A pool equipment company sells to private pool owners through dealers, who also repair what they sell. It needs a corded robotic pool cleaner that drives over the floor, climbs the walls and scrubs the waterline without supervision, collecting leaves and grit as it goes.

Owners lift it out wet, by hand, and some will haul it up by its cable. They must be able to empty it without tools. Pools differ, so they must also be able to change by hand how the machine sits in the water. It lives in chlorinated water and dries in full sun. Dealers replace worn parts with ordinary hand tools.

The poolside supply and its floating cable already exist and must be used as they are.

The maker has a toolroom, moulding, machining, sheet metal and assembly lines. It buys castings, rubber, foam, springs, textiles, electronics, motors and standard parts from regional suppliers.

| Target or limit | Value |
|---|---|
| Yearly volume | 20,000 |
| Supply (given) | 29 V DC, 150 W at most |
| Cable (given) | 18 m, two cores of 1.5 mm² |
| Protection | IP68, 3 m deep |
| Duty | cycles of 2 hours |
| Size, ready to use | 500 long, 520 wide, 550 mm high at most |
| Mass without cable | 10.5 kg at most |
| Travel speed on the floor | 0.25 m/s at least |
| Water cleaned, with clean filters | 17 m³/h at least |
| Debris held | 1 kg wet, in 2 litres at least |
| Upward pull when lifted by hand, full of water | 200 N |
| Upward pull on the cable | 200 N |

---

**What holds it on a wall**

On a wall, weight pulls the machine down and only a force into the wall gives grip. The cleaning pump can supply that force if its jet leaves through the top. The outlet is a ring between radii of 8 and 32 mm, less 18 vanes about 1.3 mm thick, which leaves about 2,450 mm². At an estimated 19 m³/h the water leaves at 2.15 m/s, and 5.28 kg/s × 2.15 m/s gives about 11 N.

The weight in water must therefore be small. Two foam floats behind the end panels lift about 4 N each and leave an estimated 5 N. Without them it would be 13 N, more than the jet's push. A sideways jet could drive the machine but would not press it on.

**Four half-width rollers, two motors**

Steering needs the two sides to run apart. A track on each side would do that, but it scrubs only its own width. Four foam rollers, 92 mm across and 133 mm long, scrub 266 mm at each end and carry the machine. Their axles are 324 mm apart, so the length is 416 mm.

A motor at each roller would need four sealed travel shafts. One motor a side needs two, with gears to carry the drive to both ends. The pinion has 15 teeth and the roller's drum 26, at module 2, with their centres 167 mm apart. A single idler between them would have a pitch diameter of 126 mm and reach within about 2 mm of the floor. Two idlers of 32 teeth stay 27 mm above it.

The gearmotor runs at 110 rpm. 110 × 15/26 is 63 rpm, or 0.306 m/s at the roller. Its rated 1.5 N m becomes 2.6 N m, or 56 N a side before losses. A climb asks for 5 N of weight and about 5 N of water drag (½ × 1000 × 0.44 × 0.25 × 0.306², drag coefficient 1). The margin covers seal drag, wedged debris and the parts that rise above the waterline, where each litre lifted out adds 10 N. At the limit of 2 N m a pinion tooth carries 133 N. Over 8 mm of face that is about 29 MPa (133 / (8 × 2 × 0.29)), under half of acetal's yield of about 65 MPa, and a motor held at its limit is stopped after 3 s. The 10 N of a climb load a tooth with only about 2 MPa.

**One dry box in the middle**

Separate housings for three motors would need three lids and sealed leads between them. One box of glass-filled PP holds both gearmotors, the upright pump motor and the board. Water can enter only at one lid joint, three shafts and one socket. Each shaft runs in two lip seals with grease between them. The lid squeezes a 3 mm cord into a 2.3 mm groove, by 23 %, under 14 screws. The motors hang on blind bosses, so their screws never pass the wall.

**Moving 17 m³/h**

The propeller's blades rise 14 mm in 84°, a pitch of 60 mm. At 2,800 rpm, over 3,000 mm², that is 30 m³/h without slip, so the target needs 56 % of it. The motor gives 0.27 N m, or 79 W, continuously, which suits a two-hour cycle. The blades clear the duct by about 1 mm. Ribs 39 mm high stiffen the deck that carries the duct. A fixed guard with gaps of about 5 mm covers the propeller even with the hood off.

**Emptying it without turning it over**

A bag under the floor would mean turning over a wet machine of up to 10.5 kg. Two baskets therefore drop in from above, one on each side of the motor box, over two slots in the floor. They hold about 2.3 litres together. A rubber flap on each inlet keeps debris in when the pump stops. The pump deck shuts the tub, and a sponge gasket under each basket's flange makes the water pass the fabric. The hood then seals nothing and only needs a latch.

**Scrubbing between the rollers**

A soft brush rocks under the box, driven by the left pinion. A gear pair of 60 to 12 turns a crank at 550 rpm, and a slotted rocker swings the brush 22° each way. On the slower stroke the tips reach 340 mm/s at mid-swing, faster than the machine runs on, so they also scrub backward. This saves a fourth motor and another sealed shaft.

**Lifting, and changing the trim**

The handle holds foam, so it stands up in water. Its lift acts at two pivots, which slide 51 mm either way into three notches. Moving them changes how the machine sits.

A 200 N lift puts 100 N on each pivot. In an end notch the pivot stands outside the housing's feet, at 51 mm against 34 mm. The near foot then takes 100 × 85/68 = 125 N. Each foot is screwed from below to a ribbed bracket on the side plate, and the pump deck ties the plates together. The cable's anchor sits between two 4.2 mm screws in posts of that deck, at 100 N each.

**Materials and processes at 20,000 a year**

Injection moulding suits the shells, which need bosses, hooks and curved walls in one piece. Thermoformed covers would need trimming and bonded bosses. Most walls are 2 to 3.5 mm, with draft.
- Outer covers are ASA, for the sun. Tub, side plates and pump deck are ABS.
- Gears are acetal. Wheels, guards, intakes and brush are TPU.
- Axles and brush shaft are sawn from ground 316 bar.
- Flaps, fabric and filter gaskets are die cut, and roller sleeves are sawn from foam tube.

Motors, seals, bushes, socket and screws are bought.

**Power and leads**

The cable has 0.43 ohm. At a limit of 4.8 A it loses 2.1 V and leaves 26.9 V for 24 V motors, and the supply gives 139 W. Motor leads have keyed plugs and enough slack for the lid to lie beside the open box.

**Assembly and service**

The motor box is closed first, then screwed into the tub with its propeller on. Pump deck, rollers, side plates, brush and gears follow, then cable, panels, covers, guards and handle. Filters and hood go in last. The owner lifts one lever to reach the filters. A dealer reaches the gears by taking off a side cover, the axle brackets and the wheels. The board is the slow job: handle, side covers, wheels, pinions, side plates and pump deck must come off before the box lifts out.

**Check against the brief**

- Volume: the processes suit 20,000 a year.
- Supply and cable: met, 139 W of 150 W at the current limit.
- IP68 at 3 m: to be tested.
- Chlorinated water and sun: not shown. ASA suits the sun, but the TPU guards and wheels and the acetal buttons need UV-stabilised grades, and gears and foam must be aged in chlorinated water.
- Two-hour duty: motors are used within their continuous ratings; heat in the closed box is to be tested.
- Size: met, 416 × 468 × 481 mm with the handle up in its highest notch, within 500 × 520 × 550 mm.
- Mass: met, 9.3 kg of 10.5 kg.
- Speed: met on the floor, 0.306 m/s at rated motor speed against 0.25 m/s.
- Flow: to be tested; 19 m³/h is an estimate.
- Debris: met, 2.3 litres for 1 kg, where 2 are asked.
- Lift and cable pull of 200 N: to be tested.
- Climbing and trim: to be tested. Ten newtons of weight and drag against 11 N of jet ask for a grip of about 0.9, so it may slip and climb more slowly, and grit in the filters adds weight. The larger floats that the waterline needs must lighten it here too, and the grip with 1 kg of debris aboard has to be worked out before release.
- Scrubbing the waterline: not met. The upper rollers stand half out there, and their 0.64 litres of wet foam add 6 N to the 5 N of weight; the upper float, more than half out, adds 3 N, and about 0.3 litres of nose, wheels, tubes and gears another 3 N. That is 17 N in all against 11 N of jet, a grip of 1.5 even at a standstill, which can't be relied on. Larger floats, placed to stay under water, can't save more than 8 N, or the machine no longer sinks, and the other 9 N would still ask for a grip of 0.8. Before release, rollers that carry far less water must therefore join them; how far the weight then falls has to be worked out and tried on a wall.
- Emptying without tools: met.
- Repairs with hand tools: met; treads, wheels, gears, brush, springs and shaft seals sit behind screws, clips and press fits, and a worn flap or fabric is replaced with its basket.

Three more points stay open. The handle stands out 14 mm beyond the corner guards on each side, so it meets a flat side wall first. Deeper guards must shield it; the width limit leaves 26 mm a side. The handle swings freely and drops onto the body in air, where its arms can trap fingers against the side covers. Before release, stops must catch it while a finger still fits between; their place has to be worked out, and the pinch left close to the pivots, where no stop keeps the gap open, has to be shown harmless. The model doesn't have these guards and stops yet, and it still has the present floats and rollers, not the larger, submerged floats and the rollers carrying far less water that the waterline needs. The springs are 304 stainless, the wetted metal most open to attack by chlorine, and count as wearing parts; they must still be changed to 316 wire.

design.py (build123d, millimetres) builds the pieces and their assembly, and ends with product, the parts list, where each made piece names the folder of its shop programs. Its other words: bodies: what moves as one, the first standing still; joins: how the copies of a body hold; joints: a tree, each at 0 in the pose drawn; after: joints that move first; holds_by: the pair that keeps a setting, or hand, or load; stops: copies that meet at the end of a range; loops: pins that close a linkage; couples: gears, screws, belts and cables; rolls: how it runs on the floor; springs: their two ends; cables: drawn only; order: each copy with the way it comes from, and how far; show: about six seconds of the product at work; comes_out: pulls right out; along: threaded on before the wire is fixed; limbs: a latch, tab or flap that bends as part of its piece; yearly: how many are made in a year; spec: the ratings, loads, sizes and flows of such a product; turn: leaves its place by turning; drives: what moves each axis; tools: tool points with their payload. Part 1 of 4:

FILE: design.py
"""Corded robotic pool cleaner: four foam rollers, two geared travel drives, one pump, two top-loading filters.

The front is at -x and the left side at -y. Handed pieces are drawn for the right side and mirrored.
"""
import math
from functools import cache

from build123d import *


# Mouldings in general
WALL = 3
THIN = 2.5  # wall of the smaller mouldings
SEAM = 0.5  # gap between neighbouring covers
DRAFT = 1
FINE_DRAFT = 0.6  # in bores, on ribs and on teeth
PLAY = 0.3  # running clearance of moulded pieces
STACK = 0.9  # clearance at the end of a long chain of pieces
SLIP = 0.05  # gap round a spigot
STRETCHED = 0.97  # bore of a soft piece, as a share of what it grips
SEAT = 5  # length of a seat that grips, which has no draft
# Thread-forming screws: pilot hole, clearance hole, boss
PILOT = {2.9: 2.3, 3.5: 2.8, 4.2: 3.4}
CLEAR = {2.9: 3.2, 3: 3.4, 3.5: 3.9, 4: 4.5, 4.2: 4.6, 5: 5.5}
TAP_DRILL, TAP_ROOM = {4: 3.3, 5: 4.2}, 2  # and how much deeper than the thread it goes
BOSS = {2.9: 6.5, 3.5: 7.5, 4.2: 9}

# Axles
AXLE_Z = 46
FRONT_AXLE, REAR_AXLE = -150, 174
MID = (FRONT_AXLE + REAR_AXLE) / 2  # the chassis is symmetric about this x
AXLE_D, AXLE_END, AXLE_EDGE, AXLE_THREAD, AXLE_TAP = 10, 205, 0.5, 5, 12

# The deck: the tilted plane in which hood and body meet. u runs along it to the rear, h is the height above it
DECK_Z, DECK_TILT = 173, 9
DECK = Plane((0, 0, DECK_Z), x_dir=(1, 0, 0)).rotated((0, -DECK_TILT, 0))

# Body
SIDE_Y, SKIRT_Z, PANEL_Y = 215, 18, 156
NOSE_X, NOSE_LEAN = -187, 2
TAIL_X = 2 * MID - NOSE_X
ARCH_Z, ARCH_Y, ARCH_R = 95, 197, 26  # opening for rollers and wheels
LIP_H, LIP_DEPTH, LIP_R = 20, 3.5, 58  # the bevelled lip round it
LIP_RIBS, LIP_RIB_PITCH, LIP_RIB_W, LIP_RIB_H = 10, 32.4, 4, 14
RIM = 4.2  # width of the rim that carries the hood
HOOD_EDGE = 1.8  # the hood's edge stands back from the body's
VENT_AT, VENT_D = (143, 192.5), 7  # y, z of the air vents in the rear deck
# Rings: h, front u, front corner y, side's first u, side y, side's last u, rear corner y, rear u, and the four corner radii
SEAM_RING = (0, -162, 140, -74, 187, 92, 128, 196, 40, 160, 160, 50)
BODY_RINGS = [
    (4, -152, 134, -66, 182, 86, 120, 189, 40, 160, 160, 50),
    SEAM_RING,
    (-6, -175, 151, -89, 195, 101, 136, 205, 37, 160, 160, 47),
    (-13, -190, 162, -106, 204, 110, 145, 214, 32, 160, 160, 42),
    (-21, -205, 169, -120, 213, 119, 154, 223, 28, 160, 160, 36),
    (-31, -219, 175, -129, 222, 128, 163, 231, 25, 160, 160, 30),
    (-44, -231, 179, -133, 229, 131, 169, 238, 22, 160, 160, 25),
    (-60, -239, 180, -135, 233, 137, 175, 241, 20, 160, 160, 22),
    (-80, -244, 180, -138, 234, 144, 180, 241, 20, 160, 160, 20),
    (-105, -248, 180, -142, 234, 147, 183, 238, 20, 160, 160, 20),
    (-135, -253, 180, -147, 234, 143, 183, 234, 20, 160, 160, 20),
    (-165, -258, 180, -152, 234, 138, 183, 229, 20, 160, 160, 20),
    (-215, -266, 180, -160, 234, 130, 183, 221, 20, 160, 160, 20)]
SCOOP_FLOOR = [(-135, 33), (81, 57), (89, 130), (-135, 87)]  # x, z of the long recess in each side
SCOOP_MOUTH = [(-135, 19), (115, 45), (127, 160), (-135, 113)]
SCOOP_Y = (198, 224)  # where floor and mouth lie
SCOOP_CURVE = [(-125, 216), (-10, 210), (130, 196)]  # x, y: it deepens toward the rear
FRONT_SEAM = [(-158, PANEL_Y), (-147, 148), (-138, 141)]  # x, y: between the end panels and a side cover
REAR_SEAM = [(168, PANEL_Y), (157, 146), (150, 140)]
FRONT_PANEL_SCREWS, REAR_PANEL_SCREWS = [(-174, 106), (-174, 120)], [(198, 106), (198, 176)]  # x, z
# A float behind each end panel leaves it about 5 N of weight in water, which the jet's 11 N can hold on a wall
BODY_FLOAT_ROWS = [(145, 146), (172, 139.5), (192, 126)]  # x from the middle, and the height of its top there
BODY_FLOAT_Z, BODY_FLOAT_L, FLOAT_PEG_AT, FLOAT_PEG_D = 99, 264, (160, 80, 113), 9  # pegs: x of the tip, y, z
COVER_SCREWS, COVER_SCREW_Y, COVER_EAR_W = [(-86, 153.5), (98, 182.5)], 162, 12  # x, z under the ears of a side cover, which the hood hides

# Corner guards: x is measured from the axle toward the middle
GUARD = [(-39, SKIRT_Z), (43, SKIRT_Z), (35, 69), (-39, 69)]
GUARD_RADII = [34, 1, 22, 0]
GUARD_PLAN = [(-41, 207), (-16, 215.5), (60, 215.5)]  # x, y of the face
GUARD_INNER_Y, GUARD_BEAD_R = 196.5, 3.5
GUARD_HOOKS = [(-7, 57, 90), (21, 57, -35), (27, 26, 180)]  # x, z and the turn of each window
HOOK_WINDOW, HOOK_W, HOOK_T, HOOK_BARB, HOOK_CATCH_Y = (9, 4.5), 6, 1.5, 1.1, 203
LAND_X, LAND_Y = -13, 212.5  # the side cover's sunken land under a guard

# Hood
HOOD_RINGS = [
    (-4, -173, 150, -78, 192, 95, 135, 209, 42, 160, 160, 52),
    SEAM_RING,
    (6, -148, 127, -68, 179, 88, 118, 179, 37, 155, 155, 46),
    (13, -137, 114, -61, 169, 84, 108, 164, 34, 150, 150, 42),
    (24, -127, 99, -50, 154, 78, 97, 149, 30, 140, 140, 36),
    (38, -120, 83, -35, 135, 70, 87, 138, 26, 130, 130, 30),
    (52, -116, 72, -20, 119, 62, 81, 131, 24, 120, 120, 26),
    (70, -113, 63, -2, 102, 56, 76, 126, 22, 110, 110, 24),
    (98, -110, 52, 10, 80, 54, 64, 121, 20, 100, 100, 22)]
# The crown: u, h in the middle, and its fall 100 to the side
CROWN_ROWS = [(-140, 17, 1), (-120, 39, 2), (-90, 63, 12), (-58, 79, 20), (-20, 90, 23), (15, 92.5, 23), (50, 90, 21), (80, 85, 18), (112, 74, 14), (145, 57, 10)]
CROWN_Y = 125
TOP_HALF, TOP_RADII = [(-119, 71), (-45, 88), (30, 93), (104, 74)], [18, 250, 200, 14]  # plan of the top panel
TOP_SCREWS = [(-72, 70, 214), (-72, -70, 214), (75, 55, 248), (75, -55, 248)]  # x, y, foot of the boss
POCKET_DEPTH = 10  # the recess in which lever and grille lie
FINGER_FLOOR = [(-104, 203), (-52, 222)]  # x, z: its front part is deeper, and leaves 14 to 19 under the lever's lip
PUMP_X = 2
GRILLE_L, GRILLE_W, GRILLE_R = 72, 88, 10
OUTLET_R, VANES, VANE_HUB_R, VANE_T, VANE_DEPTH = 32, 18, 8, 1.4, 9
GRILLE_SCREWS = [(PUMP_X + 21, -35, 259), (PUMP_X - 21, 35, 252)]  # x, y, foot of the boss
POCKET_FRONT, POCKET_BACK = (-99, 50), (10, 64.5)  # x, y of its corners
LEVER_FRONT, LEVER_BACK, LEVER_LIP = -69, 0, 5.5
LEVER_PIVOT, LEVER_PIN_D, LEVER_OPEN, HOOK_SLOT_X = (-3, 255.5), 4, 20, (-10.6, 9)  # x, z
LEVER_FOOT = (-44, 35, 244.5)  # x, y, z where the shut lever rests
LEG_Y, LEG_L, CATCH_Z = (57.6, 61), 6, 222  # the lever's two hooks
HOOK_TIP, HOOK_H, HOOK_RAKE = (LEVER_BACK + 6, CATCH_Z - STACK), 5.5, 12  # raked, so that a pull on the hood doesn't open them
LEVER_SPRING_AT, LEVER_SPRING_Z, LEVER_SPRING_D, LEVER_SPRING_WIRE = (5.5, 50.8), (240, 254), 6, 0.6
HOLD_DOWN = (92, 88)  # posts that keep the filters and their lids down, x from the middle and y
HOOD_TABS, HOOD_TAB_L, HOOD_TAB_T, HOOD_TAB_GAP = [(-92, 152), (110, 178)], 36, 1.6, 0.8  # x, z of their lower edges
CABLE_AT, CABLE_D = (PUMP_X, 136), 7  # the floating cable leaves the cover here
CABLE_FOAM_D = 12  # the foamed jacket that floats it begins in the anchor
CABLE_COVER_L, CABLE_COVER_Y, CABLE_COVER_RISE = 46, 107, 2
CABLE_WELL_W, CABLE_WELL_Y, CABLE_FLOOR_Z = 38, 125, (192, 195.5)
ANCHOR_D, ANCHOR_NECK, ANCHOR_T = 16, 10, 4  # the strain relief that is moulded on the cable: flanges and neck
CABLE_COVER_SCREWS = [(CABLE_AT[0] + way * 13.5, CABLE_AT[1]) for way in (-1, 1)]

# Slide housings, on the deck
SLIDE_L, SLIDE_H, SLIDE_R, SLIDE_EDGE_R = 144, 48, 30, 12
SLIDE_SEAM_Y, SLIDE_OUT_Y, PAD_Y = 170, 188, 194
PAD_L, PAD_H, SLOT_H, SLOT_W, SLIDE_TRAVEL = 132, 36, 24, 11.5, 51
SLIDE_SCREW_U, SLIDE_SCREW_H = 52, 7  # they join the two shells
SLIDE_FOOT_H, HOUSING_SCREW_U, HOUSING_SCREW_Y, HOUSING_BOSS_H = 0.2, 34, 177, 9  # they draw the outer shell down onto the side plate's bracket
HOUSING_FOOT_W, HOUSING_POCKET_D = 10, 3.6  # one foot takes the whole lift when the handle stands in an end notch
LOCK_D, LOCK_T, RAIL_H, STEM_D, BUTTON_PUSH = 18, 4, 3.5, 11, 4.5
BUTTON_D, BUTTON_Y = 25, (212.5, 233)
BUTTON_SEAT_Y, BUTTON_SPRING_D, BUTTON_SPRING_WIRE, STEM_END_Y = 208, 15, 1.2, 216
SLIDE_U = SLOT_H * math.tan(math.radians(DECK_TILT))  # the handle stands over x = 0
PIVOT = DECK.from_local_coords((SLIDE_U, 0, SLOT_H))

# Handle: its seam is an arc that runs on straight into the arm
BOW_Y, BOW_Z, BOW_R = 95, 314, 127.5
HANDLE_SWING = (-104, 86)  # until the arms lie on the side covers
BOW_TOP, BOW_BULGE, BOW_LEAN, ARM_L = 84, 37, 6.5, 97
SHOULDER = (31, 16, 32, 7, 9)  # half width, depth inside and outside the seam, inner and outer corner radius
ARM = (28.5, 9.5, 10.5, 6, 6.5)
BOW_TAPER, BOW_CROWN = 10, 3
BLOCK_ROWS = [(100, 0.1, 0.8), (92, 1, 3), (87, 3, 4.3), (84.5, 6.5, 3.8)]  # y, how far the shoulder has drawn in there, and how much more at its sides
GRIP_ROWS, SEAM_CORNER_R = [(0, -0.6), (72, 0.2), (79, 0.7), (83, 1.5), (86, 2.8), (92, 3)], 7  # y and the grip's flare, which blends it into the shoulder
GRIP_Z, GRIP_W, GRIP_H = 443.5, 38, 29
HANDLE_SCREWS = [(231, 204, 208), (373, 186, 203)]  # z, y of the inner face, y of the head's seat
HANDLE_BOSS_D, HANDLE_RECESS_D, HANDLE_CONE = 11, 8, 0.4
THUMB_AT, THUMB_W = (122, 464), 24  # y, z where the hollow on each shoulder begins
SHOULDER_POCKET_W, SHOULDER_POCKET_Z = 46, (365, 391)
FLOAT_ANGLES, FLOAT_RADII = (42, 70), (10, 12)
SHOULDER_RIB_X, SHOULDER_RIB_EDGE = 19, [(110, 467), (131, 452), (131, 428), (135, 419)]  # two ribs carry the lift from each closed shoulder into its open arm: y, z

# Rollers and wheels: places along the axle
SUPPORT_T = 3
HUB_Y, FLANGE_T, HUB_FLANGE_R = 2.7, 3, 31
TUBE_Y, TUBE_R, TUBE_SEAT, SPIGOT_L = (HUB_Y + FLANGE_T, 151.5), 25.8, 2.8, 18
DRUM_BARB_Y, DRUM_BARB_R, DRUM_BARB_W = (134.5, 138), 24, 6  # two barbs hold the drum in the tube
TUBE_RIBS, TUBE_RIB_H, ROLLER_PLAY = 4, 1.2, 0.8
FLOOD_HOLES, FLOOD_HOLE_D, FLOOD_PCD = 6, 7.5, 28  # in both ends of a roller: it fills as it sinks, and drains as it is lifted
ROLLER_Y, ROLLER_D, ROLLER_BORE = (11.5, 144.5), 92, 48
DRUM_FLANGE_R, DRUM_Y, DRUM_KEYS, DRUM_KEY_L, DRUM_KEY_W = 32, (154, 166), 8, 6.5, 2.4
WHEEL_Y, WHEEL_R, LUG_R, LUGS, LUG_W = (166.3, 191.3), 35.5, 39, 16, 5
WHEEL_HUB_R, WHEEL_KEYS, WHEEL_KEY_W, WHEEL_KEY_R, DRUM_END_Y = 21.5, 6, 3, 23.3, 190
ROLLER_BUSH, BRUSH_BUSH = (10, 12, 7, 18), (8, 10, 5.5, 15)  # bore, outside, length, flange

# Gear trains: a pinion in the middle of each side, and two idlers to each drum
MODULE, PRESSURE_ANGLE, BACKLASH = 2, 20, 0.225  # the backlash, as a share of the module
PINION_TEETH, IDLER_TEETH, DRUM_TEETH = 15, 32, 26
MOTOR_Z, IDLER_RISE = 86, 15
GEAR_Y, STUD_D, STUD_Y, SHOULDER_D, STUD_PAD_D = (155.6, 163.6), 10, (152.8, 165.3), 14, 26
PINION_Y, CROSS_PIN_D, CROSS_PIN_L, CROSS_PIN_Y = (151, 165), 3, 18, 153  # at 2 N m the pin presses the pinion's slot with 14 MPa

# Axle brackets: each stands on two pillars of a side plate
BRACKET_Y, BRACKET_HUB_Y, BRACKET_REACH, BRACKET_RISE, BRACKET_SPREAD = (192.5, 195.5), (DRUM_END_Y + 1 + ROLLER_PLAY, 198), 100, 19, 21
PILLAR_D, PILLAR_Y = 14, (170, 185)  # where its tube ends, and its boss

# Vibrating brush: the left pinion turns a crank at five times its speed, which rocks the brush by 22 degrees each way, 9 times a second.
# The blades' tips sweep 16 to and fro, and go back at 340 mm/s or more while the robot runs on at 306
BRUSH_MODULE, BRUSH_GEAR_TEETH, CRANK_TEETH, CRANK_SHIFT, BRUSH_GEAR_T = 1.25, 60, 12, 0.3, 6
CRANK_Z = MOTOR_Z - BRUSH_MODULE * (BRUSH_GEAR_TEETH + CRANK_TEETH) / 2
CRANK_Y, CRANK_D, CRANK_R, CRANK_PIN_D = (152, 164.5, 171.5, 174), 8, 7, 5  # where its journal, teeth, disc and pin begin
PINION_PEG_R, PINION_PEG_D = 8.5, 3.5  # two pegs drive the brush gear
BRUSH_Z, BRUSH_THREAD, BRUSH_TAP = 22, 4, 9
ROCKER_Y = (151, 174.5, 177.5)  # hub's inner end, and the faces of the arm
BRUSH_SHAFT_Y, BRUSH_FLAT_L, BRUSH_SEAT_Y = (-ROCKER_Y[1], 151), 16, 136
BRUSH_L, BRUSH_PITCH, BRUSH_SLEEVE_D = 66, 68, 14
# Two staggered rows of thin blades. The rollers sink in by 0.5 to 1, which bends them over with about 2 N of the 16 that hold the robot down
BRISTLES, BRISTLE_W, BRISTLE_T, BRISTLE_ROW = 6, 5.4, 1, 3.2

# Chassis; x from the middle
PLATE_Y = (146, 149.5)
FLOOR_Z, FLOOR_X, TUB_LEAN, TUB_WALL = 24.5, 107, 12, 3.5
LEDGE_Z, LEDGE_X, TUB_TOP = 112, 142.5, 140
TUNNEL_X, TUNNEL_Z = (26, 18), 35.5
TUB_SCREWS, TUB_BOSS_L = [(93, 31.5), (36, 31.5), (131, 119)], 16  # x, z
SUPPORT_SCREW_X, SUPPORT_R = 133, 13
INTAKE_AT, INTAKE_L, INTAKE_W, INTAKE_TRAVEL, COLLAR_Z = (82, 40), 144, 20, 10, 32.5
INTAKE_RIB_Y, INTAKE_RIB_T, RIDGE_GAP = 22, 1.8, 24  # two ribs hold an intake open against the suction; its ridge stops short of them
DRAIN_AT, DRAIN_D, DRAIN_HOLES, DRAIN_HOLE_D, DRAIN_PCD, DRAIN_STEM_D = (82, -72), 38, 6, 8, 23, 5
LADDER_U, LADDER_H, LADDER_Z, LADDER_Y = (-108, 128), -9, 127, 168
MOUNT_Y, MOUNT_T, MOUNT_RIB_U = 182.3, 4, 6.5  # the bracket under a slide housing, with a rib on each side of each screw
SHELF_Y = 205  # a shelf on each side plate closes the gears off from below
PLATE_Z, HORN_Z = 22, 98  # lower edge of a side plate and of its horns
PLATE_FRONT, PLATE_REAR = [(-117, 154), (-135, 147.5), (-155, 140), (-182.5, 126), (-182.5, 115), (-180, HORN_Z)], [(204, HORN_Z), (206.5, 115), (206.5, 185), (170, 191), (138, 193.5)]  # true x, z

# Pump deck: it shuts the tub, so that the pump draws only through the two filters that hang in it; x from the middle
PUMP_DECK_Z, DECK_RIB_X, DECK_RIB_Z, DECK_SCREW_Z = (TUB_TOP, TUB_TOP + WALL), 50, 182, 135.5
DECK_RIB_T, EDGE_RIB_Z = 1.8, 166  # a rib along the right edge takes the cable's pull from its posts to the deck's screws
FUNNEL, FUNNEL_R, BUTTRESS_Z = (88, 110), 20, 208
DUCT_TOP_Z, DUCT_R, CATCH_X = 243.5, 33, (1.5, 9)
GUARD_Z, GUARD_HUB_R, GUARD_RINGS, GUARD_SPOKES, GUARD_T = 238, 7.5, 3, 6, 1.3  # over the propeller, with gaps of 5.3

# Filters; x from the middle
FILTER_Z, FILTER_X, FILTER_L, FILTER_WALL = (31, 148), (63, 101), 252, 2
FILTER_LEAN, FILTER_R, FILTER_FOOT_Y = 9, 5, -110
FILTER_FLANGE, FILTER_GASKET_T, FILTER_GASKET_R = (5, 10), 4, 9  # along the sides and at the ends; 20 of the suction's 40 N squeeze the gasket by a quarter, and the rest seat the chimney
LID_HOOK_W, LID_HOOK_T, LID_HOOK_BARB, LID_HOOK_Z, LID_VENT_D = 12, 1.4, 0.5, 143.8, 2
FILTER_WINDOWS, FILTER_BAR, FABRIC_L, FABRIC_H, FABRIC_R, FABRIC_T, FABRIC_Z = (5, 2), 7, 238, 92, 3, 1, 96
FILTER_BAR_YS = [(k / FILTER_WINDOWS[0] - 0.5) * (FABRIC_L - FILTER_BAR) for k in range(1, FILTER_WINDOWS[0])]
FIN_T, FIN_Z = 1.7, (54, 66, 100, 140)  # a fin on each outer bar leans on the tub under suction: where it begins, bears from and to, and ends
CHIMNEY_Z, FLAP_T, FLAP_R, FLAP_OPEN = 48, 1, 10, 60
FLAP_STUDS, FLAP_STUD_PITCH, FLAP_STUD_X, FLAP_STUD_D, FLAP_HOLE_D = 4, 38, -11, 3, 3.2
FLAP_HEAD_D, FLAP_HEAD_H = 5.4, 1

# Motor unit; x from the middle
BOX_X, BOX_Y, BOX_R, BOX_Z, BOX_WALL = 43, 133, 8, (52, 111), 3.5  # half sizes of the room inside
FLANGE_X, FLANGE_Y, FLANGE_H, BOX_LID_Z = 57, 145.5, 4.5, 41
CORD_D, CORD_AT, GROOVE_W, GROOVE_DEPTH = 3, (45, 136.3, 10), 3.8, 2.3  # gasket: half width, half length, corner
BOX_SCREW_X, BOX_SCREW_YS, BOX_FOOT_Y, BOX_RIB_YS = 52, (-130, -68, 0, 68, 130), 104, (51, 86, 118)
BOX_GUIDE_X, BOX_LEDGE = 61.3, (61.7, 80)  # a deeper rib, on a ledge of the flange, backs each inner bar of the filters against the suction
BOX_END_SCREW, BOX_DOWEL_Y, BOX_DOWEL_D = (20, 141.5), -34, 4
BOX_DOWEL_SLOT = 1  # one dowel of the lid goes into a hole, the other into a slot
MOTOR_FACE_Y, MOTOR_SCREW_Y = 128.5, 130.4  # a gearmotor's flange lies between its face and the wall
MOTOR_LUG_AT, MOTOR_LUG_Z = (25.5, 122.5), (86, 90)
MOTOR_LUG_W, GUSSET_T = 14, 2.5  # a gusset on each side of a lug's screw
GEARBOX_D, GEARBOX_L, CAN_L, GEARBOX_PCD, GEARBOX_THREAD, DRIVE_SHAFT_L = 36, 39.5, 57, 28, 3, 34
PUMP_D, PUMP_L, PUMP_FACE_Z, PUMP_PCD, PUMP_THREAD, PUMP_SHAFT_L = 57, 105, 200, 40, 4, 33
RETAINER_SCREWS, RETAINER_W, RETAINER_T = [(-31, -29), (26, 0), (-31, 29)], 9, 4
SHAFT_D, SHAFT_FLAT, SHAFT_EDGE, FLAT_L, PILOT_D, PILOT_H, MOTOR_TAP = 8, 7, 0.3, 15, 14, 2.5, 7
SEALS, SEAL_BOSS_D, SEAL_BOSS_L = ((16, 7, 3.5), (18, 5, 11.5)), 23.5, 17  # diameter, width and seat of the inner and outer shaft seal; grease fills the room between
PUMP_ROOF_Z = PUMP_FACE_Z + 4
SOCKET_AT, SOCKET_Z, SOCKET_TOWER_D = (PUMP_X - MID, 84), PUMP_DECK_Z[1], 31.5
SOCKET_D, SOCKET_PITCH, SOCKET_L, NUT_FLATS, NUT_H = 16, 1.5, 18, 22, 5  # M16 x 1.5
COUPLING_D, COUPLING_H, ELBOW_H, ELBOW_L = 18, (3, 13), 24, 16  # M18 x 1 for the plug's ring; heights above the socket's seat
BOARD_W, BOARD_L, BOARD_T, BOARD_Z, BOARD_HOLES = 72, 140, 1.6, 52, (62, 130)
DESICCANT = (50, 40, 7)
PLUGS = {"supply": (-28, 44), "pump": (-28, 0), "left": (28, -22), "right": (28, 22)}  # x, y on the board
PLUG_SIZE, PLUG_PITCH, PLUG_PIN_X, PLUG_HOLE_D = (8.5, 7.9, 16.5), 3.96, 1.25, 1.7  # JST VH, two poles, mated
LOOP_X, LOOP_Y, LOOP_Z = 31, 100, (77, 90.5, 104)  # the service loops of the leads
TAB_L, DRIVE_TAB_R, PUMP_TAB = 3, 11, (-18, 8)  # solder tabs behind the motors
PROP_Z, PROP_HUB_R, BLADES, BLADE_SWEEP = (218, 236), 8, 3, 84
BLADE_TIPS = (24, 29.5, 31.6, 32, 31.6, 30, 26)  # radius from the leading to the trailing edge


def tan(degrees):
    return math.tan(math.radians(degrees))


def polar(radius, degrees):
    return Vector(radius * math.cos(math.radians(degrees)), radius * math.sin(math.radians(degrees)))


def across(y):
    """The plane at y, with the product's x and z as its axes."""
    return Plane.XZ.offset(-y)


def outward(x, z, y=0):
    """A place whose z axis points along +y."""
    return Location((x, y, z), (-90, 0, 0))


def both_ends(points):
    """Places that are given from the middle, at the front and at the rear."""
    return [(MID + way * x, *rest) for way in (-1, 1) for x, *rest in points]


def whole(half):
    """The outline, anticlockwise, of which half is the side at +y, from front to rear."""
    return [(x, -y) for x, y in half] + half[::-1]


def oblong(length, width, x=0, y=0):
    return whole([(-length / 2, width / 2), (length / 2, width / 2)]) if not (x or y) else [(a + x, b + y) for a, b in oblong(length, width)]


def grown(points, by):
    """An anticlockwise outline with each edge moved outward; by: one distance, or one for the edge before each corner."""
    corners, count = [Vector(p) for p in points], len(points)
    moves = by if isinstance(by, list) else [by] * count
    ways = [(corners[i] - corners[i - 1]).normalized() for i in range(count)]
    out = []
    for i in range(count):
        m, n = (Vector(w.Y, -w.X) for w in (ways[i], ways[(i + 1) % count]))
        s, t, c = moves[i], moves[(i + 1) % count], m.dot(n)
        out.append(corners[i] + (m * (s - c * t) + n * (t - c * s)) / (1 - c * c))
    return out


def rounded(points, radii=0, grow=0):
    """The face of an anticlockwise outline with rounded corners, grown outward."""
    corners, count = [Vector(p) for p in points], len(points)
    radii = list(radii) if isinstance(radii, (list, tuple)) else [radii] * count
    convex = [math.copysign(1, (corners[i] - corners[i - 1]).cross(corners[(i + 1) % count] - corners[i]).Z) for i in range(count)]
    radii = [max(r + grow * c, 0.3) if r else 0 for r, c in zip(radii, convex)]
    with BuildSketch() as outline:
        with BuildLine():
            if any(radii):
                FilletPolyline(*grown(points, grow), radius=radii, close=True)
            else:
                Polyline(*grown(points, grow), close=True)
        make_face()
    return outline.face()


class Peg(BasePartObject):
    """A drafted pin, boss or hole along z: d across at start, narrower toward end."""

    def __init__(self, d, start, end, draft=DRAFT, mode=Mode.ADD):
        height = abs(end - start)
        plane = Plane((0, 0, start), x_dir=(1, 0, 0), z_dir=(0, 0, end - start))
        super().__init__(Solid.make_cone(d / 2, d / 2 - height * tan(draft), height, plane) if draft else Solid.make_cylinder(d / 2, height, plane), mode=mode)


class Prism(BasePartObject):
    """A drafted extrusion of an outline along x, y or z: true size at start, narrower toward end."""

    def __init__(self, points, radii, start, end, grow=0, draft=DRAFT, axis="z", mode=Mode.ADD):
        plane = {"x": Plane.YZ.offset, "y": across, "z": Plane.XY.offset}[axis]
        first = plane(start) * rounded(points, radii, grow)
        if draft:
            last = plane(end) * rounded(points, radii, grow - abs(end - start) * tan(draft))
            solid = Solid.make_loft([first.outer_wire(), last.outer_wire()], ruled=True)
        else:
            solid = Solid.extrude(first, plane(end).origin - plane(start).origin)
        super().__init__(solid, mode=mode)


class Block(BasePartObject):
    """A box between its limits in x, y and z."""

    def __init__(self, xs, ys, zs, mode=Mode.ADD):
        spans = xs, ys, zs
        super().__init__(Solid.make_box(*(abs(b - a) for a, b in spans), Plane(tuple(min(s) for s in spans))), mode=mode)


class Turned(BasePartObject):
    """A profile of (radius, z) revolved about z."""

    def __init__(self, *profile, mode=Mode.ADD):
        super().__init__(Solid.revolve(Face(Wire.make_polygon([(r, 0, z) for r, z in profile])), 360, Axis.Z), mode=mode)


FAR = 600  # beyond every piece
ANY = (-FAR, FAR)


def above_deck(h=0):
    return DECK * Solid.make_box(2 * FAR, 2 * FAR, FAR, Plane((-FAR, -FAR, h)))


def left_hand(shape):
    return shape.mirror(Plane.XZ)


def other_end(shape):
    return shape.mirror(Plane.YZ.offset(MID))


# ---------------------------------------------------------------- the skin


def ring_outline(row):
    _, front, front_y, first, side, last, rear_y, rear = row[:8]
    return [Vector(p) for p in whole([(front, front_y), (first, side), (last, side), (rear, rear_y)])], [*row[8:], *row[:7:-1]]


def ring_loft(rows, depth):
    """The smooth solid through rings that lie parallel to the deck, depth under its surface."""
    rings = []
    for k, row in enumerate(rows):
        before, after = rows[max(k - 1, 0)], rows[min(k + 1, len(rows) - 1)]
        (here, radii), (first, _), (last, _) = (ring_outline(r) for r in (row, before, after))
        moves = []
        for i in range(len(here)):
            way = (here[i] - here[i - 1]).normalized()
            run = Vector(way.Y, -way.X).dot(last[i] + last[i - 1] - first[i] - first[i - 1]) / 2
            moves.append(-depth * math.hypot(1, run / (after[0] - before[0])))
        rings.append((DECK.offset(row[0]) * rounded(grown(here, moves), [r - depth for r in radii])).outer_wire())
    return Solid.make_loft(rings)


def opening(inset, low, high):
    """An upright prism on the hood's outline, from low to high about the deck."""
    return Solid.extrude(Pos(0, 0, low) * (DECK * rounded(*ring_outline(SEAM_RING), -inset)), (0, 0, high - low))


@cache
def sky(depth):
    """All that lies above the hood's crown, or above the surface that runs depth under it."""
    sections = []
    for k, (u, crown, fall) in enumerate(CROWN_ROWS):
        before, after = CROWN_ROWS[max(k - 1, 0)], CROWN_ROWS[min(k + 1, len(CROWN_ROWS) - 1)]
        slope, drop = (after[1] - before[1]) / (after[0] - before[0]), fall * (CROWN_Y / 100) ** 2
        edge = crown - drop - depth * math.hypot(1, slope, 2 * drop / CROWN_Y)
        with BuildSketch(Plane.YZ.offset(u)) as section:
            with BuildLine():
                ThreePointArc((-CROWN_Y, edge), (0, crown - depth * math.hypot(1, slope)), (CROWN_Y, edge))
                Polyline((CROWN_Y, edge), (CROWN_Y, 180), (-CROWN_Y, 180), (-CROWN_Y, edge))
            make_face()
        sections.append((DECK * section.sketch).wire())
    return Solid.make_loft(sections)


@cache
def flanks(depth):
    return ring_loft(HOOD_RINGS, depth)


@cache
def dome(depth):
    return flanks(depth) - sky(depth)


def scoop(depth):
    """The long recess in the right side."""
    with BuildPart() as recess:
        loft([across(y - depth) * rounded(outline, [2, r, r, 2], depth / 2) for y, outline, r in zip(SCOOP_Y, (SCOOP_FLOOR, SCOOP_MOUTH), (10, 18))], ruled=True)
        with BuildSketch():
            with BuildLine():
                floor = ThreePointArc(*[(x, y - depth) for x, y in SCOOP_CURVE])
                Polyline(floor @ 1, ((floor @ 1).X, FAR), ((floor @ 0).X, FAR), floor @ 0)
            make_face()
        extrude(amount=FAR, mode=Mode.INTERSECT)
    return recess.part


def lip(depth):
    """The bevel round the arch in the nose. Behind the wall it runs straight on to the sides, so that the cores draw."""
    with BuildPart() as bevel:
        if depth <= 0:
            with BuildSketch(Plane.YZ.offset(NOSE_X + depth - 0.5)):
                RectangleRounded(2 * ARCH_Y + 4, 2 * (ARCH_Z + LIP_H), LIP_R)
            with BuildSketch(Plane.YZ.offset(NOSE_X + depth + LIP_DEPTH + 0.2)):
                RectangleRounded(2 * ARCH_Y - 2, 2 * ARCH_Z - 2, ARCH_R)
            loft(ruled=True)
        else:
            back = NOSE_X + LIP_DEPTH + 0.2 + depth * 2 / 3
            section = rounded([(NOSE_X - 20, 0), (back, 0), (back, ARCH_Z), (NOSE_X + depth - 0.4, ARCH_Z + LIP_H + 2), (NOSE_X - 20, ARCH_Z + LIP_H + 2)])
            rows = [(-SIDE_Y - 5, 1), (-PANEL_Y, 0), (PANEL_Y, 0), (SIDE_Y + 5, 1)]
            loft([across(y) * (Pos(lean, 0) * section) for y, lean in rows], ruled=True)
    return bevel.part


@cache
def arch():
    with BuildPart() as tunnel:
        with BuildSketch(Plane.YZ):
            RectangleRounded(2 * ARCH_Y, 2 * ARCH_Z, ARCH_R)
        extrude(amount=FAR, both=True)
    return tunnel.part


@cache
def body(depth):
    """Side covers and end panels as one solid, depth under their surface."""
    plan = [(NOSE_X, PANEL_Y + SEAM), (NOSE_X + NOSE_LEAN, SIDE_Y), (TAIL_X - NOSE_LEAN, SIDE_Y), (TAIL_X, PANEL_Y + SEAM)]
    with BuildPart() as solid:
        add(ring_loft(BODY_RINGS, depth))
        Prism(whole(plan), 0, 5, FAR, -depth, draft=0, mode=Mode.INTERSECT)
        add([scoop(depth), lip(depth), other_end(lip(depth))], mode=Mode.SUBTRACT)
    return solid.part


@cache
def body_shell():
    with BuildPart() as shell:
        add(body(0))
        add([above_deck(), arch()], mode=Mode.SUBTRACT)
        Block(ANY, ANY, (0, SKIRT_Z), mode=Mode.SUBTRACT)
        add(body(WALL), mode=Mode.SUBTRACT)
        add(opening(RIM, -8, 8), mode=Mode.SUBTRACT)
    return shell.part


def cover_zone(grow=0):
    """What belongs to the right side cover."""
    outline = [(-FAR, PANEL_Y), *FRONT_SEAM, *REAR_SEAM[::-1], (FAR, PANEL_Y), (FAR, FAR), (-FAR, FAR)]
    return Solid.extrude(rounded(outline, 0, grow), (0, 0, FAR))


def guard_outline(grow, start, end, draft=0):
    """The front right guard, seen from the side."""
    return Prism([(FRONT_AXLE + x, z) for x, z in GUARD], GUARD_RADII, start, end, grow, draft, "y", Mode.PRIVATE)


def hook_place(x, z, turn):
    return outward(FRONT_AXLE + x, z) * Rot(0, 0, turn)


@cache
def guard_land():
    """The side cover's seat for the front right guard, with its three catches and the axle's socket."""
    width, height = HOOK_WINDOW
    with BuildPart() as land:
        add(guard_outline(4, LAND_Y - WALL, LAND_Y))
        Block((FRONT_AXLE + LAND_X, FAR), ANY, (SKIRT_Z + 2 * THIN, FAR), mode=Mode.INTERSECT)
        with Locations(*[hook_place(*hook) for hook in GUARD_HOOKS]):
            Prism(oblong(width, 2, 0, -height / 2 + 1.3), 0, LAND_Y - 1, HOOK_CATCH_Y, draft=FINE_DRAFT)
            Block((-width / 2, width / 2), (-height / 2 - HOOK_T - 1, -height / 2 + 0.15), (LAND_Y - WALL - 1, SIDE_Y), mode=Mode.SUBTRACT)
        with Locations(outward(FRONT_AXLE, AXLE_Z)):
            mouth = BRACKET_HUB_Y[1] + SEAM
            Peg(AXLE_D + 6.5, LAND_Y - 1, mouth)
            Peg(AXLE_D + 0.35, mouth, AXLE_END, FINE_DRAFT, Mode.SUBTRACT)
            Peg(AXLE_D + 2.2, mouth, mouth + 1.7, 30, Mode.SUBTRACT)
            Peg(11, LAND_Y, AXLE_END + WALL, mode=Mode.SUBTRACT)
            Peg(CLEAR[AXLE_THREAD], AXLE_END - 1, LAND_Y, 0, Mode.SUBTRACT)
    return land.part


@cache
def make_right_side_cover():
    with BuildPart() as ears:
        for x, z in COVER_SCREWS:
            Prism(oblong(COVER_EAR_W, THIN, x, z + THIN / 2), 0, COVER_SCREW_Y - 5, ARCH_Y, -5 * tan(FINE_DRAFT), -FINE_DRAFT, "y")
            with Locations((x, COVER_SCREW_Y)):
                Peg(CLEAR[3.5], z - 1, z + WALL, 0, Mode.SUBTRACT)
        add(body(WALL / 2), mode=Mode.INTERSECT)
    with BuildPart() as cover:
        add(body_shell())
        add(cover_zone(), mode=Mode.INTERSECT)
        corner = guard_outline(SEAM, 0, FAR) + Block((-FAR, FRONT_AXLE), (0, FAR), (0, GUARD[-1][1] + SEAM), mode=Mode.PRIVATE)
        add([corner, other_end(corner)], mode=Mode.SUBTRACT)
        add([guard_land(), other_end(guard_land()), ears.part])
    return cover.part


def make_left_side_cover():
    with BuildPart() as cover:
        add(left_hand(make_right_side_cover()))
    return cover.part


def panel_pins(way, screws):
    """The pilot hole in each boss of an end panel, and the pocket that cores it out."""
    start, end = PLATE_Y[0] + 1, PLATE_Y[0] - 10.5
    return [hole for x, z in screws for hole in (outward(x, z) * Peg(PILOT[3.5] + 0.1, start, end, FINE_DRAFT, Mode.PRIVATE),
                                                 Prism(oblong(4.6, 3.8, x + way * 5.5, z), 1, start, end, axis="y", mode=Mode.PRIVATE))]


def end_panel(way, screws):
    """The panel over the front (way -1) or rear roller."""
    face = MID + way * (MID - NOSE_X)
    with BuildPart() as bosses:
        for x, z in screws:
            Prism(oblong(16, BOSS[3.5], PLATE_Y[0] - 4, z), 1.5, face, x - way * 3.6, axis="x")
        Block(ANY, (PLATE_Y[0], FAR), ANY, mode=Mode.SUBTRACT)
        with Locations(Location((MID, *FLOAT_PEG_AT[1:]), (0, way * 90, 0))):
            Peg(FLOAT_PEG_D, FLOAT_PEG_AT[0], MID - NOSE_X, -FINE_DRAFT)
            Peg(FLOAT_PEG_D - 2.4, FLOAT_PEG_AT[0], MID - NOSE_X, FINE_DRAFT, Mode.SUBTRACT)
        add(body(WALL / 2), mode=Mode.INTERSECT)
        add(panel_pins(way, screws), mode=Mode.SUBTRACT)
    with BuildPart() as panel:
        add(body_shell())
        Block((MID, MID + way * FAR), ANY, ANY, mode=Mode.INTERSECT)
        add([cover_zone(SEAM), left_hand(cover_zone(SEAM))], mode=Mode.SUBTRACT)
        add([bosses.part, left_hand(bosses.part)])
        with BuildSketch(Plane.YZ.offset(face - way * (LIP_DEPTH + 0.5))):
            with Locations((0, ARCH_Z + 0.5 + LIP_RIB_H / 2)):
                with GridLocations(LIP_RIB_PITCH, 0, LIP_RIBS, 1):
                    RectangleRounded(LIP_RIB_W, LIP_RIB_H, 1.5)
        ribs = extrude(amount=LIP_DEPTH + 0.5, dir=(way, 0, 0), mode=Mode.PRIVATE) - body(WALL / 2)
        add(ribs - (lip(-0.9) if way < 0 else other_end(lip(-0.9))))
        if way > 0:
            with BuildSketch(Plane.YZ.offset(TAIL_X)):
                with Locations(VENT_AT, (-VENT_AT[0], VENT_AT[1])):
                    SlotOverall(VENT_D, VENT_D / 2)
            extrude(amount=-35, taper=FINE_DRAFT, mode=Mode.SUBTRACT)
    return panel.part


def make_body_float():
    """Closed-cell foam, pushed onto the pegs of an end panel."""
    inner, outer = BODY_FLOAT_ROWS[0][0], BODY_FLOAT_ROWS[-1][0]
    with BuildPart() as foam:
        sections = []
        for x, top in BODY_FLOAT_ROWS:
            draw = (x - inner) * tan(DRAFT)
            sections.append(Plane.YZ.offset(x) * rounded(oblong(BODY_FLOAT_L - 2 * draw, top - BODY_FLOAT_Z - draw, 0, (top + BODY_FLOAT_Z + draw) / 2), 5))
        loft(sections, ruled=True)
        with Locations(*[Location((0, side * FLOAT_PEG_AT[1], FLOAT_PEG_AT[2]), (0, 90, 0)) for side in (-1, 1)]):
            Peg(FLOAT_PEG_D - 0.5, outer, inner, mode=Mode.SUBTRACT)
    return foam.part


def make_front_panel():
    return end_panel(-1, FRONT_PANEL_SCREWS)


def make_rear_panel():
    return end_panel(1, REAR_PANEL_SCREWS)


@cache
def guard_body(depth, reach=0):
    """The front right guard as a solid, depth under its face and its rim; reach lets it run on past its open edges."""
    (front, low), (rear, _), (_, top), _ = GUARD
    outline = [(FRONT_AXLE + x, z) for x, z in ((front, low), (rear + reach, low), (rear + reach, top + reach), (front, top + reach))]
    plan = [(FRONT_AXLE + x, y) for x, y in GUARD_PLAN]
    with BuildPart() as solid:
        Prism(outline, [GUARD_RADII[0], 0, 0, 0], GUARD_INNER_Y - 2 * reach, SIDE_Y + 5, -depth, 2, "y")
        Prism([(plan[0][0], 0), (plan[-1][0], 0), *plan[::-1]], [0, 0, 0, 30, 0], 0, FAR, -depth, 0, mode=Mode.INTERSECT)
    return solid.part


@cache
def make_corner_guard_a():
    """Front right and rear left."""
    (front, low), (rear, _), (bend, top), _ = GUARD
    face, z, (width, height) = GUARD_PLAN[-1][1], top - GUARD_BEAD_R - 0.2, HOOK_WINDOW
    with BuildPart() as bead:
        with BuildLine() as path:
            Spline([(FRONT_AXLE + x, y, h) for x, y, h in (
                (front + 0.5, GUARD_INNER_Y - 3, z), (front + 0.5, 203, z), (front + 5, 210.5, z), (-20, 215.3, z), (-5, face + 1, z), (12, face + 1, z),
                (26, face + 0.3, z - 4.5), (bend - 1, face - 0.5, z - 18), (rear - 6, face - 1.8, low + 14), (rear - 4.5, face - 2.8, low + 4))])
        with BuildSketch(Plane(path.line @ 0, z_dir=path.line % 0)):
            Circle(GUARD_BEAD_R)
        sweep()
        Block(ANY, (GUARD_INNER_Y, FAR), ANY, mode=Mode.INTERSECT)
    with BuildPart() as guard:
        add(guard_body(0, 5))
        add(guard_outline(0, GUARD_INNER_Y, FAR) + Block((-FAR, FRONT_AXLE), (GUARD_INNER_Y, FAR), (0, top), mode=Mode.PRIVATE), mode=Mode.INTERSECT)
        add(bead.part)
        add(guard_body(THIN, 6), mode=Mode.SUBTRACT)
        with Locations(*[hook_place(*hook) for hook in GUARD_HOOKS]):
            Prism(oblong(width, height), 1, face + 5, face - THIN - 1, mode=Mode.SUBTRACT)
            leg = -height / 2
            Prism([(leg - HOOK_T, HOOK_CATCH_Y - 3), (leg - 0.6, HOOK_CATCH_Y - 3), (leg + HOOK_BARB, HOOK_CATCH_Y - 0.5), (leg + HOOK_BARB, HOOK_CATCH_Y),
                   (leg, HOOK_CATCH_Y), (leg - 0.1, face - 1), (leg - HOOK_T - 0.2, face - 1)], 0, -HOOK_W / 2, HOOK_W / 2, draft=0, axis="x")
    return guard.part


def make_corner_guard_b():
    """Front left and rear right."""
    with BuildPart() as guard:
        add(left_hand(make_corner_guard_a()))
    return guard.part


# ---------------------------------------------------------------- the hood

HOOD_LOW, HOOD_HIGH = 170, 290  # the pockets in the crown are drafted between these heights
LEDGE_DEPTH = WALL + 0.4  # the hood's floor under the top panel


def top_outline(grow):
    return Prism(whole(TOP_HALF), TOP_RADII + TOP_RADII[::-1], HOOD_LOW, HOOD_HIGH, grow, 0, mode=Mode.PRIVATE)


def pocket(grow):
    """The plan of the recess for finger, lever and grille."""
    step, rear = GRILLE_W / 2 + SEAM, PUMP_X + GRILLE_L / 2 + SEAM
    radii = [14, 1, 1, GRILLE_R]
    return Prism(whole([POCKET_FRONT, POCKET_BACK, (POCKET_BACK[0], step), (rear, step)]), radii + radii[::-1], HOOD_HIGH, HOOD_LOW, grow + 30 * tan(FINE_DRAFT), FINE_DRAFT, mode=Mode.PRIVATE)


def finger_well(grow):
    """The deep front part of that recess."""
    (front, low), (rear, high) = FINGER_FLOOR
    section = [(front, low), (rear, high), (rear + (HOOD_HIGH - high) * tan(2), HOOD_HIGH), (front, HOOD_HIGH)]
    return Prism(section, [0, 4, 0, 0], -FAR, FAR, grow, 0, "y", Mode.PRIVATE) & pocket(grow)


def hood_window(grow=0):
    """The hood's opening under that recess."""
    return Prism(whole([POCKET_FRONT, (PUMP_X + GRILLE_L / 2, POCKET_BACK[1] + 3.5)]), [14, 8, 8, 14], HOOD_LOW, HOOD_HIGH, 5 + grow, 0, mode=Mode.PRIVATE)


def layer(prism, top, bottom):
    """The part of a prism that lies between two depths under the crown."""
    return (prism & sky(bottom)) - sky(top)


def hood_notches():
    """Room for the slide housings and the cable cover."""
    front, rear = (DECK.from_local_coords((SLIDE_U + way * (SLIDE_L / 2 + SEAM), 0, h)).X for way, h in ((-1, SLIDE_H - SLIDE_R + 2), (1, 0)))
    housing = Prism([(front, PLATE_Y[1] - SEAM), (rear, PLATE_Y[1] - SEAM), (rear, PAD_Y), (front, PAD_Y)], [SLIDE_EDGE_R, SLIDE_EDGE_R, 0, 0], 0, FAR, draft=0, mode=Mode.PRIVATE)
    return [housing, left_hand(housing), cable_cover_outline(SEAM, PAD_Y)]


def cable_cover_outline(grow, end=PLATE_Y[1] - SEAM, draft=0):
    return Prism(oblong(CABLE_COVER_L, end - CABLE_COVER_Y, CABLE_AT[0], (end + CABLE_COVER_Y) / 2), [8, 8, 0, 0], HOOD_LOW, HOOD_HIGH, grow, draft, mode=Mode.PRIVATE)


def make_hood():
    with BuildPart() as inside:
        with Locations(*[(x, side * (PLATE_Y[0] - HOOD_TAB_GAP - HOOD_TAB_T / 2), z) for x, z in HOOD_TABS for side in (-1, 1)]):  # they centre it between the side plates
            Prism(oblong(HOOD_TAB_L, HOOD_TAB_T), 0, 0, 50, draft=-FINE_DRAFT)
        with Locations(*both_ends([HOLD_DOWN, (HOLD_DOWN[0], -HOLD_DOWN[1])])):
            Peg(14, FILTER_Z[1] + FILTER_WALL + STACK, HOOD_HIGH - 40, -FINE_DRAFT)
            Peg(11.6, FILTER_Z[1], HOOD_HIGH - 39, FINE_DRAFT, Mode.SUBTRACT)
        add(above_deck(-3) - dome(WALL / 2), mode=Mode.SUBTRACT)
    with BuildPart() as hood:
        add(dome(0))
        add(opening(HOOD_EDGE, 0, 150), mode=Mode.INTERSECT)
        add(dome(WALL), mode=Mode.SUBTRACT)
        add(layer(top_outline(WALL), WALL / 2, LEDGE_DEPTH + THIN))
        for x, y, foot in TOP_SCREWS:  # cups for the top panel's bosses
            add(Pos(x, y) * Peg(12.5, foot - THIN, foot + 20, -DRAFT, Mode.PRIVATE) - sky(LEDGE_DEPTH + 1))
        add(top_outline(SEAM) & sky(LEDGE_DEPTH), mode=Mode.SUBTRACT)
        with Locations(*TOP_SCREWS):
            Peg(BOSS[3.5] + 0.5, 0, 25, -DRAFT, Mode.SUBTRACT)
            Peg(CLEAR[3.5], 1, -THIN - 1, 0, Mode.SUBTRACT)
        add(inside.part)
        add([hood_window(), *hood_notches()], mode=Mode.SUBTRACT)
    return hood.part


def hook_slot(side):
    """The slot in the recess's floor through which a hook hangs; its front end stops the open lever."""
    return Block(HOOK_SLOT_X, (side * (LEG_Y[0] - 0.6), side * (LEG_Y[1] + 0.4)), (235, 255), mode=Mode.PRIVATE)

def make_top_panel():
    pivot_x, pivot_z = LEVER_PIVOT
    with BuildPart() as under:
        with Locations(*TOP_SCREWS):
            Peg(BOSS[3.5], 0, 20, -DRAFT)
            Peg(PILOT[3.5], 0, 13, FINE_DRAFT, Mode.SUBTRACT)
        add(sky(WALL / 2), mode=Mode.SUBTRACT)
    with BuildPart() as wells:  # for the lever's tails and springs
        with Locations(*[(2, side * LEVER_SPRING_AT[1]) for side in (-1, 1)]):
            Prism(oblong(15, 7.4), 3, LEVER_SPRING_Z[0] - 2, 258, 1.7, -DRAFT)
        with Locations(*GRILLE_SCREWS):
            Peg(BOSS[2.9] + 1, 0, -11)
        add(sky(POCKET_DEPTH + 1), mode=Mode.SUBTRACT)
    with BuildPart() as panel:
        add(layer(top_outline(0), 0, WALL))
        add(layer(pocket(2.2), WALL / 2, POCKET_DEPTH + THIN))
        add([under.part, wells.part, finger_well(2.2) - sky(POCKET_DEPTH + 1)])
        add(pocket(0) & sky(POCKET_DEPTH), mode=Mode.SUBTRACT)
        add(finger_well(0), mode=Mode.SUBTRACT)
        with Locations(*GRILLE_SCREWS):
            Peg(BOSS[2.9] + 1, 0, -3.5, -DRAFT)
            Peg(PILOT[2.9], 1, -12, FINE_DRAFT, Mode.SUBTRACT)
        for side in (-1, 1):
            with Locations((2, side * LEVER_SPRING_AT[1])):
                Prism(oblong(15, 7.4), 3, LEVER_SPRING_Z[0], 258, draft=-DRAFT, mode=Mode.SUBTRACT)
            with Locations((LEVER_SPRING_AT[0], side * LEVER_SPRING_AT[1])):
                Peg(LEVER_SPRING_D - 2 * LEVER_SPRING_WIRE - 0.6, LEVER_SPRING_Z[0] - 1, LEVER_SPRING_Z[0] + 3, 5)
            add(Pos(LEVER_FOOT[0], side * LEVER_FOOT[1]) * Peg(5, LEVER_FOOT[2], LEVER_FOOT[2] - 10, -DRAFT, Mode.PRIVATE) & sky(POCKET_DEPTH + 1))
            Block((pivot_x - 4.5, pivot_x + 4.5), (side * 38, side * 40.5), (pivot_z - 4.5, pivot_z + 0.5))  # cradles for the lever's pins
            Prism(oblong(LEVER_PIN_D + PLAY, 8, pivot_x, pivot_z + 4 - LEVER_PIN_D / 2 - PLAY / 2), [LEVER_PIN_D / 2, LEVER_PIN_D / 2, 0, 0], side * 37, side * 41, draft=0, axis="y", mode=Mode.SUBTRACT)
            add(hook_slot(side), mode=Mode.SUBTRACT)
        with Locations((PUMP_X, 0)):
            Peg(2 * OUTLET_R + 5, HOOD_LOW, HOOD_HIGH, 0, Mode.SUBTRACT)
    return panel.part


def grille_outline(grow, draft=FINE_DRAFT):
    return Prism(oblong(GRILLE_L, GRILLE_W, PUMP_X), GRILLE_R, 275, 240, grow, draft, mode=Mode.PRIVATE)


def make_lever():
    pivot_x, pivot_z = LEVER_PIVOT
    cheek, (tip_x, tip_z) = GRILLE_W / 2 + 1.3, HOOK_TIP
    with BuildPart() as hook:  # right side: cheek, pin, sprung tail and hook
        Prism(oblong(8, THIN, pivot_x - 1.2, cheek + THIN / 2 - 0.1), 0, 266, pivot_z - 2.2, draft=FINE_DRAFT)
        Prism([(LEVER_BACK - 2, LEVER_SPRING_Z[1]), (LEVER_BACK + 0.25, LEVER_SPRING_Z[1]), (LEVER_BACK + 0.04, 266), (LEVER_BACK - 2.3, 266)], 0, cheek + 1, LEG_Y[1] - 0.5, draft=0, axis="y")
        loft([Plane.XY.offset(z) * rounded(oblong(length, LEG_Y[1] - LEG_Y[0] - slim, LEVER_BACK + rear - length / 2, sum(LEG_Y) / 2))
              for z, length, rear, slim in ((tip_z - HOOK_H, LEG_L - 0.3, 0.6, 1), (262, LEG_L + 0.8, 0.05, 0))], ruled=True)
        Prism([(LEVER_BACK, tip_z - HOOK_H), (LEVER_BACK + 0.7, tip_z - HOOK_H), (tip_x, tip_z - 0.7), HOOK_TIP, (LEVER_BACK, tip_z - (tip_x - LEVER_BACK) * tan(HOOK_RAKE))], 0,
              LEG_Y[0] + 0.55, LEG_Y[1] - 0.55, draft=0, axis="y")
        Block((LEVER_BACK - 1, LEVER_SPRING_AT[0] + 3), (LEVER_SPRING_AT[1] - 2.8, LEVER_SPRING_AT[1] + 2.8), (LEVER_SPRING_Z[1], LEVER_SPRING_Z[1] + THIN))
        with Locations(LEVER_SPRING_AT):
            Peg(LEVER_SPRING_D - 2 * LEVER_SPRING_WIRE - 0.6, LEVER_SPRING_Z[1] + 1, LEVER_SPRING_Z[1] - 2.5, 8)
        with Locations(outward(pivot_x, pivot_z)):
            Peg(LEVER_PIN_D, cheek + 1.5, 38, 0)
        with Locations(LEVER_FOOT[:2]):
            Peg(4, LEVER_FOOT[2], LEVER_FOOT[2] + 10, -DRAFT)
        add(sky(THIN / 2), mode=Mode.SUBTRACT)
    with BuildPart() as lever:
        plan = [(LEVER_FRONT, -70), (LEVER_BACK + 1, -70), (LEVER_BACK + 1, 70), (LEVER_FRONT, 70)]
        add(layer(Prism(plan, 0, 270, 220, 0.5, mode=Mode.PRIVATE), 0, LEVER_LIP))
        add(Prism(oblong(200, 200, LEVER_FRONT + 100), 0, 220, 270, 0.3 - THIN, mode=Mode.PRIVATE) - sky(THIN), mode=Mode.SUBTRACT)
        Block((LEVER_BACK, FAR), ANY, ANY, mode=Mode.SUBTRACT)
        add(pocket(-SEAM), mode=Mode.INTERSECT)
        add(grille_outline(1.3, 0), mode=Mode.SUBTRACT)
        add([hook.part, left_hand(hook.part)])
    return lever.part


def vanes():
    with BuildPart() as star:
        with Locations((PUMP_X, 0)):
            with PolarLocations((OUTLET_R + VANE_HUB_R) / 2, VANES):
                Prism(oblong(OUTLET_R - VANE_HUB_R + 2, VANE_T), 0, 272, 250, draft=FINE_DRAFT)
            Peg(2 * VANE_HUB_R, 272, 250)
        add(sky(VANE_DEPTH), mode=Mode.INTERSECT)
        add(sky(0.4), mode=Mode.SUBTRACT)
        add(Pos(PUMP_X, 0) * Peg(2 * VANE_HUB_R - 5, 249, 272, mode=Mode.PRIVATE) - sky(THIN), mode=Mode.SUBTRACT)
    return star.part


def make_outlet_grille():
    pivot_x, pivot_z = LEVER_PIVOT
    with BuildPart() as under:
        with Locations((PUMP_X, 0)):
            Peg(2 * OUTLET_R + 4, DUCT_TOP_Z + SEAM, 272, -DRAFT)
        with Locations(*GRILLE_SCREWS):
            Peg(9.5, 0, 12, -DRAFT)
        add(sky(THIN / 2), mode=Mode.SUBTRACT)
    with BuildPart() as grille:
        add(layer(grille_outline(0), 0, POCKET_DEPTH - 0.4))
        room = grille_outline(-2, -FINE_DRAFT) - Prism(oblong(2 * GRILLE_L, 24, PUMP_X), 0, 275, 240, mode=Mode.PRIVATE)
        add([side - sky(THIN) for side in room.solids()], mode=Mode.SUBTRACT)
        add(under.part)
        with Locations((PUMP_X, 0)):
            Peg(2 * OUTLET_R + 0.8, DUCT_TOP_Z, 272, DRAFT, Mode.SUBTRACT)
        add(vanes())
        with Locations(*GRILLE_SCREWS):
            Peg(6.2, THIN, 14, -DRAFT, Mode.SUBTRACT)
            Peg(CLEAR[2.9], -1, THIN + 1, 0, Mode.SUBTRACT)
        notch = oblong(LEVER_PIN_D + PLAY, 10, pivot_x, pivot_z - 5 + (LEVER_PIN_D + PLAY) / 2)  # keeps the lever's pins in their cradles
        for side in (-1, 1):
            Prism(notch, [0, 0, LEVER_PIN_D / 2, LEVER_PIN_D / 2], side * 40, side * 50, draft=0, axis="y", mode=Mode.SUBTRACT)
    return grille.part


def cable_well(grow, floor):
    """The well in the cable cover, open toward the slide housing."""
    return Prism(oblong(CABLE_WELL_W, 60, CABLE_AT[0], CABLE_WELL_Y + 30), 5, floor, HOOD_HIGH, grow, -DRAFT, mode=Mode.PRIVATE)


def make_cable_cover():
    """Fills the notch in the hood's right flank. The cable's anchor slides into the slot in its floor, between two screws that take the pull to the pump deck."""
    low, top = CABLE_FLOOR_Z
    with BuildPart() as cover:
        add(flanks(-CABLE_COVER_RISE) & cable_cover_outline(SEAM, draft=DRAFT))
        add(flanks(WALL - CABLE_COVER_RISE) - cable_well(THIN, low), mode=Mode.SUBTRACT)
        add(cable_well(0, top), mode=Mode.SUBTRACT)
        Prism(oblong(ANCHOR_NECK, 40, CABLE_AT[0], CABLE_AT[1] + 20 - ANCHOR_NECK / 2), ANCHOR_NECK / 2 - 0.1, low, top, 0.1, -DRAFT, mode=Mode.SUBTRACT)
        with Locations(*CABLE_COVER_SCREWS):
            Peg(CLEAR[4.2], low, top, -DRAFT, Mode.SUBTRACT)
    return cover.part


# ---------------------------------------------------------------- slide housings and handle


@cache
def slide_body(end, depth):
    """One shell of a slide housing as a solid, from the seam to y = end; x runs along the slot from its middle, z up from the deck."""
    way = math.copysign(1, end - SLIDE_SEAM_Y)
    with BuildPart() as solid:
        Prism(oblong(SLIDE_L, SLIDE_H + 20, 0, SLIDE_H / 2 - 10), [0, 0, SLIDE_R, SLIDE_R], SLIDE_SEAM_Y - way * depth, end - way * depth, -depth + depth * tan(2), 2, "y")
        face = solid.faces().sort_by(Axis.Y)[-1 if way > 0 else 0]
        fillet(face.edges().sort_by(Axis.Z)[1:], SLIDE_EDGE_R - depth)
        if way > 0:
            Prism(oblong(PAD_L, PAD_H, 0, SLOT_H), PAD_H / 2 - 0.5, PAD_Y - depth, end - 9, -depth, -6, "y")
            if depth < 1:
                fillet(solid.faces().sort_by(Axis.Y)[-1].edges(), 2)
    return solid.part


def slide_screws():
    return [outward(way * SLIDE_SCREW_U, SLIDE_SCREW_H) for way in (-1, 1)]


def slide_slot(grow=0):
    return Prism(oblong(2 * SLIDE_TRAVEL + SLOT_W, SLOT_W, 0, SLOT_H), SLOT_W / 2 - 0.05, PAD_Y, PAD_Y - WALL - LOCK_T - 1, grow, -FINE_DRAFT, "y", Mode.PRIVATE)


def housing_pins():
    """The pilot hole in each foot of an outer shell, and the pocket that cores it out."""
    top = HOUSING_BOSS_H + SEAM
    return [Pos(way * HOUSING_SCREW_U, HOUSING_SCREW_Y) * hole for way in (-1, 1)
            for hole in (Peg(PILOT[4.2] + 0.1, 0, top, FINE_DRAFT, Mode.PRIVATE), Pos(0, 6) * Peg(HOUSING_POCKET_D, 0, top - THIN, mode=Mode.PRIVATE))]


def make_outer_slide_shell():
    rail_y = PAD_Y - WALL - RAIL_H
    with BuildPart() as rails:  # the lock's collar drops between their ends
        Prism(oblong(2 * SLIDE_TRAVEL, SLOT_W + 4.8, 0, SLOT_H), 0, PAD_Y - 1, rail_y, draft=2, axis="y")
        with Locations(*[outward(way * SLIDE_TRAVEL, SLOT_H) for way in (-1, 0, 1)]):
            Peg(LOCK_D + PLAY, PAD_Y, rail_y - 1, -DRAFT, Mode.SUBTRACT)
    with BuildPart() as bosses:
        with Locations(*slide_screws()):
            Peg(BOSS[4.2] - 0.5, SLIDE_SEAM_Y, PAD_Y, -DRAFT)
        for way in (-1, 1):  # feet
            Prism(oblong(HOUSING_FOOT_W, 2 * HOUSING_BOSS_H, way * HOUSING_SCREW_U), 1.5, HOUSING_SCREW_Y - 4.2, PAD_Y, draft=-FINE_DRAFT, axis="y")
        Block(ANY, ANY, (-FAR, SLIDE_FOOT_H), mode=Mode.SUBTRACT)
        add(housing_pins(), mode=Mode.SUBTRACT)
        add(slide_body(SLIDE_OUT_Y, WALL / 2), mode=Mode.INTERSECT)
    with BuildPart() as shell:
        add(slide_body(SLIDE_OUT_Y, 0))
        add(slide_body(SLIDE_OUT_Y, WALL), mode=Mode.SUBTRACT)
        Block(ANY, ANY, (-FAR, SLIDE_FOOT_H), mode=Mode.SUBTRACT)
        add([rails.part, bosses.part])
        with Locations(*slide_screws()):
            Peg(PILOT[4.2], SLIDE_SEAM_Y, SLIDE_OUT_Y - 2, FINE_DRAFT, Mode.SUBTRACT)
        add(slide_slot(), mode=Mode.SUBTRACT)
    return shell.part
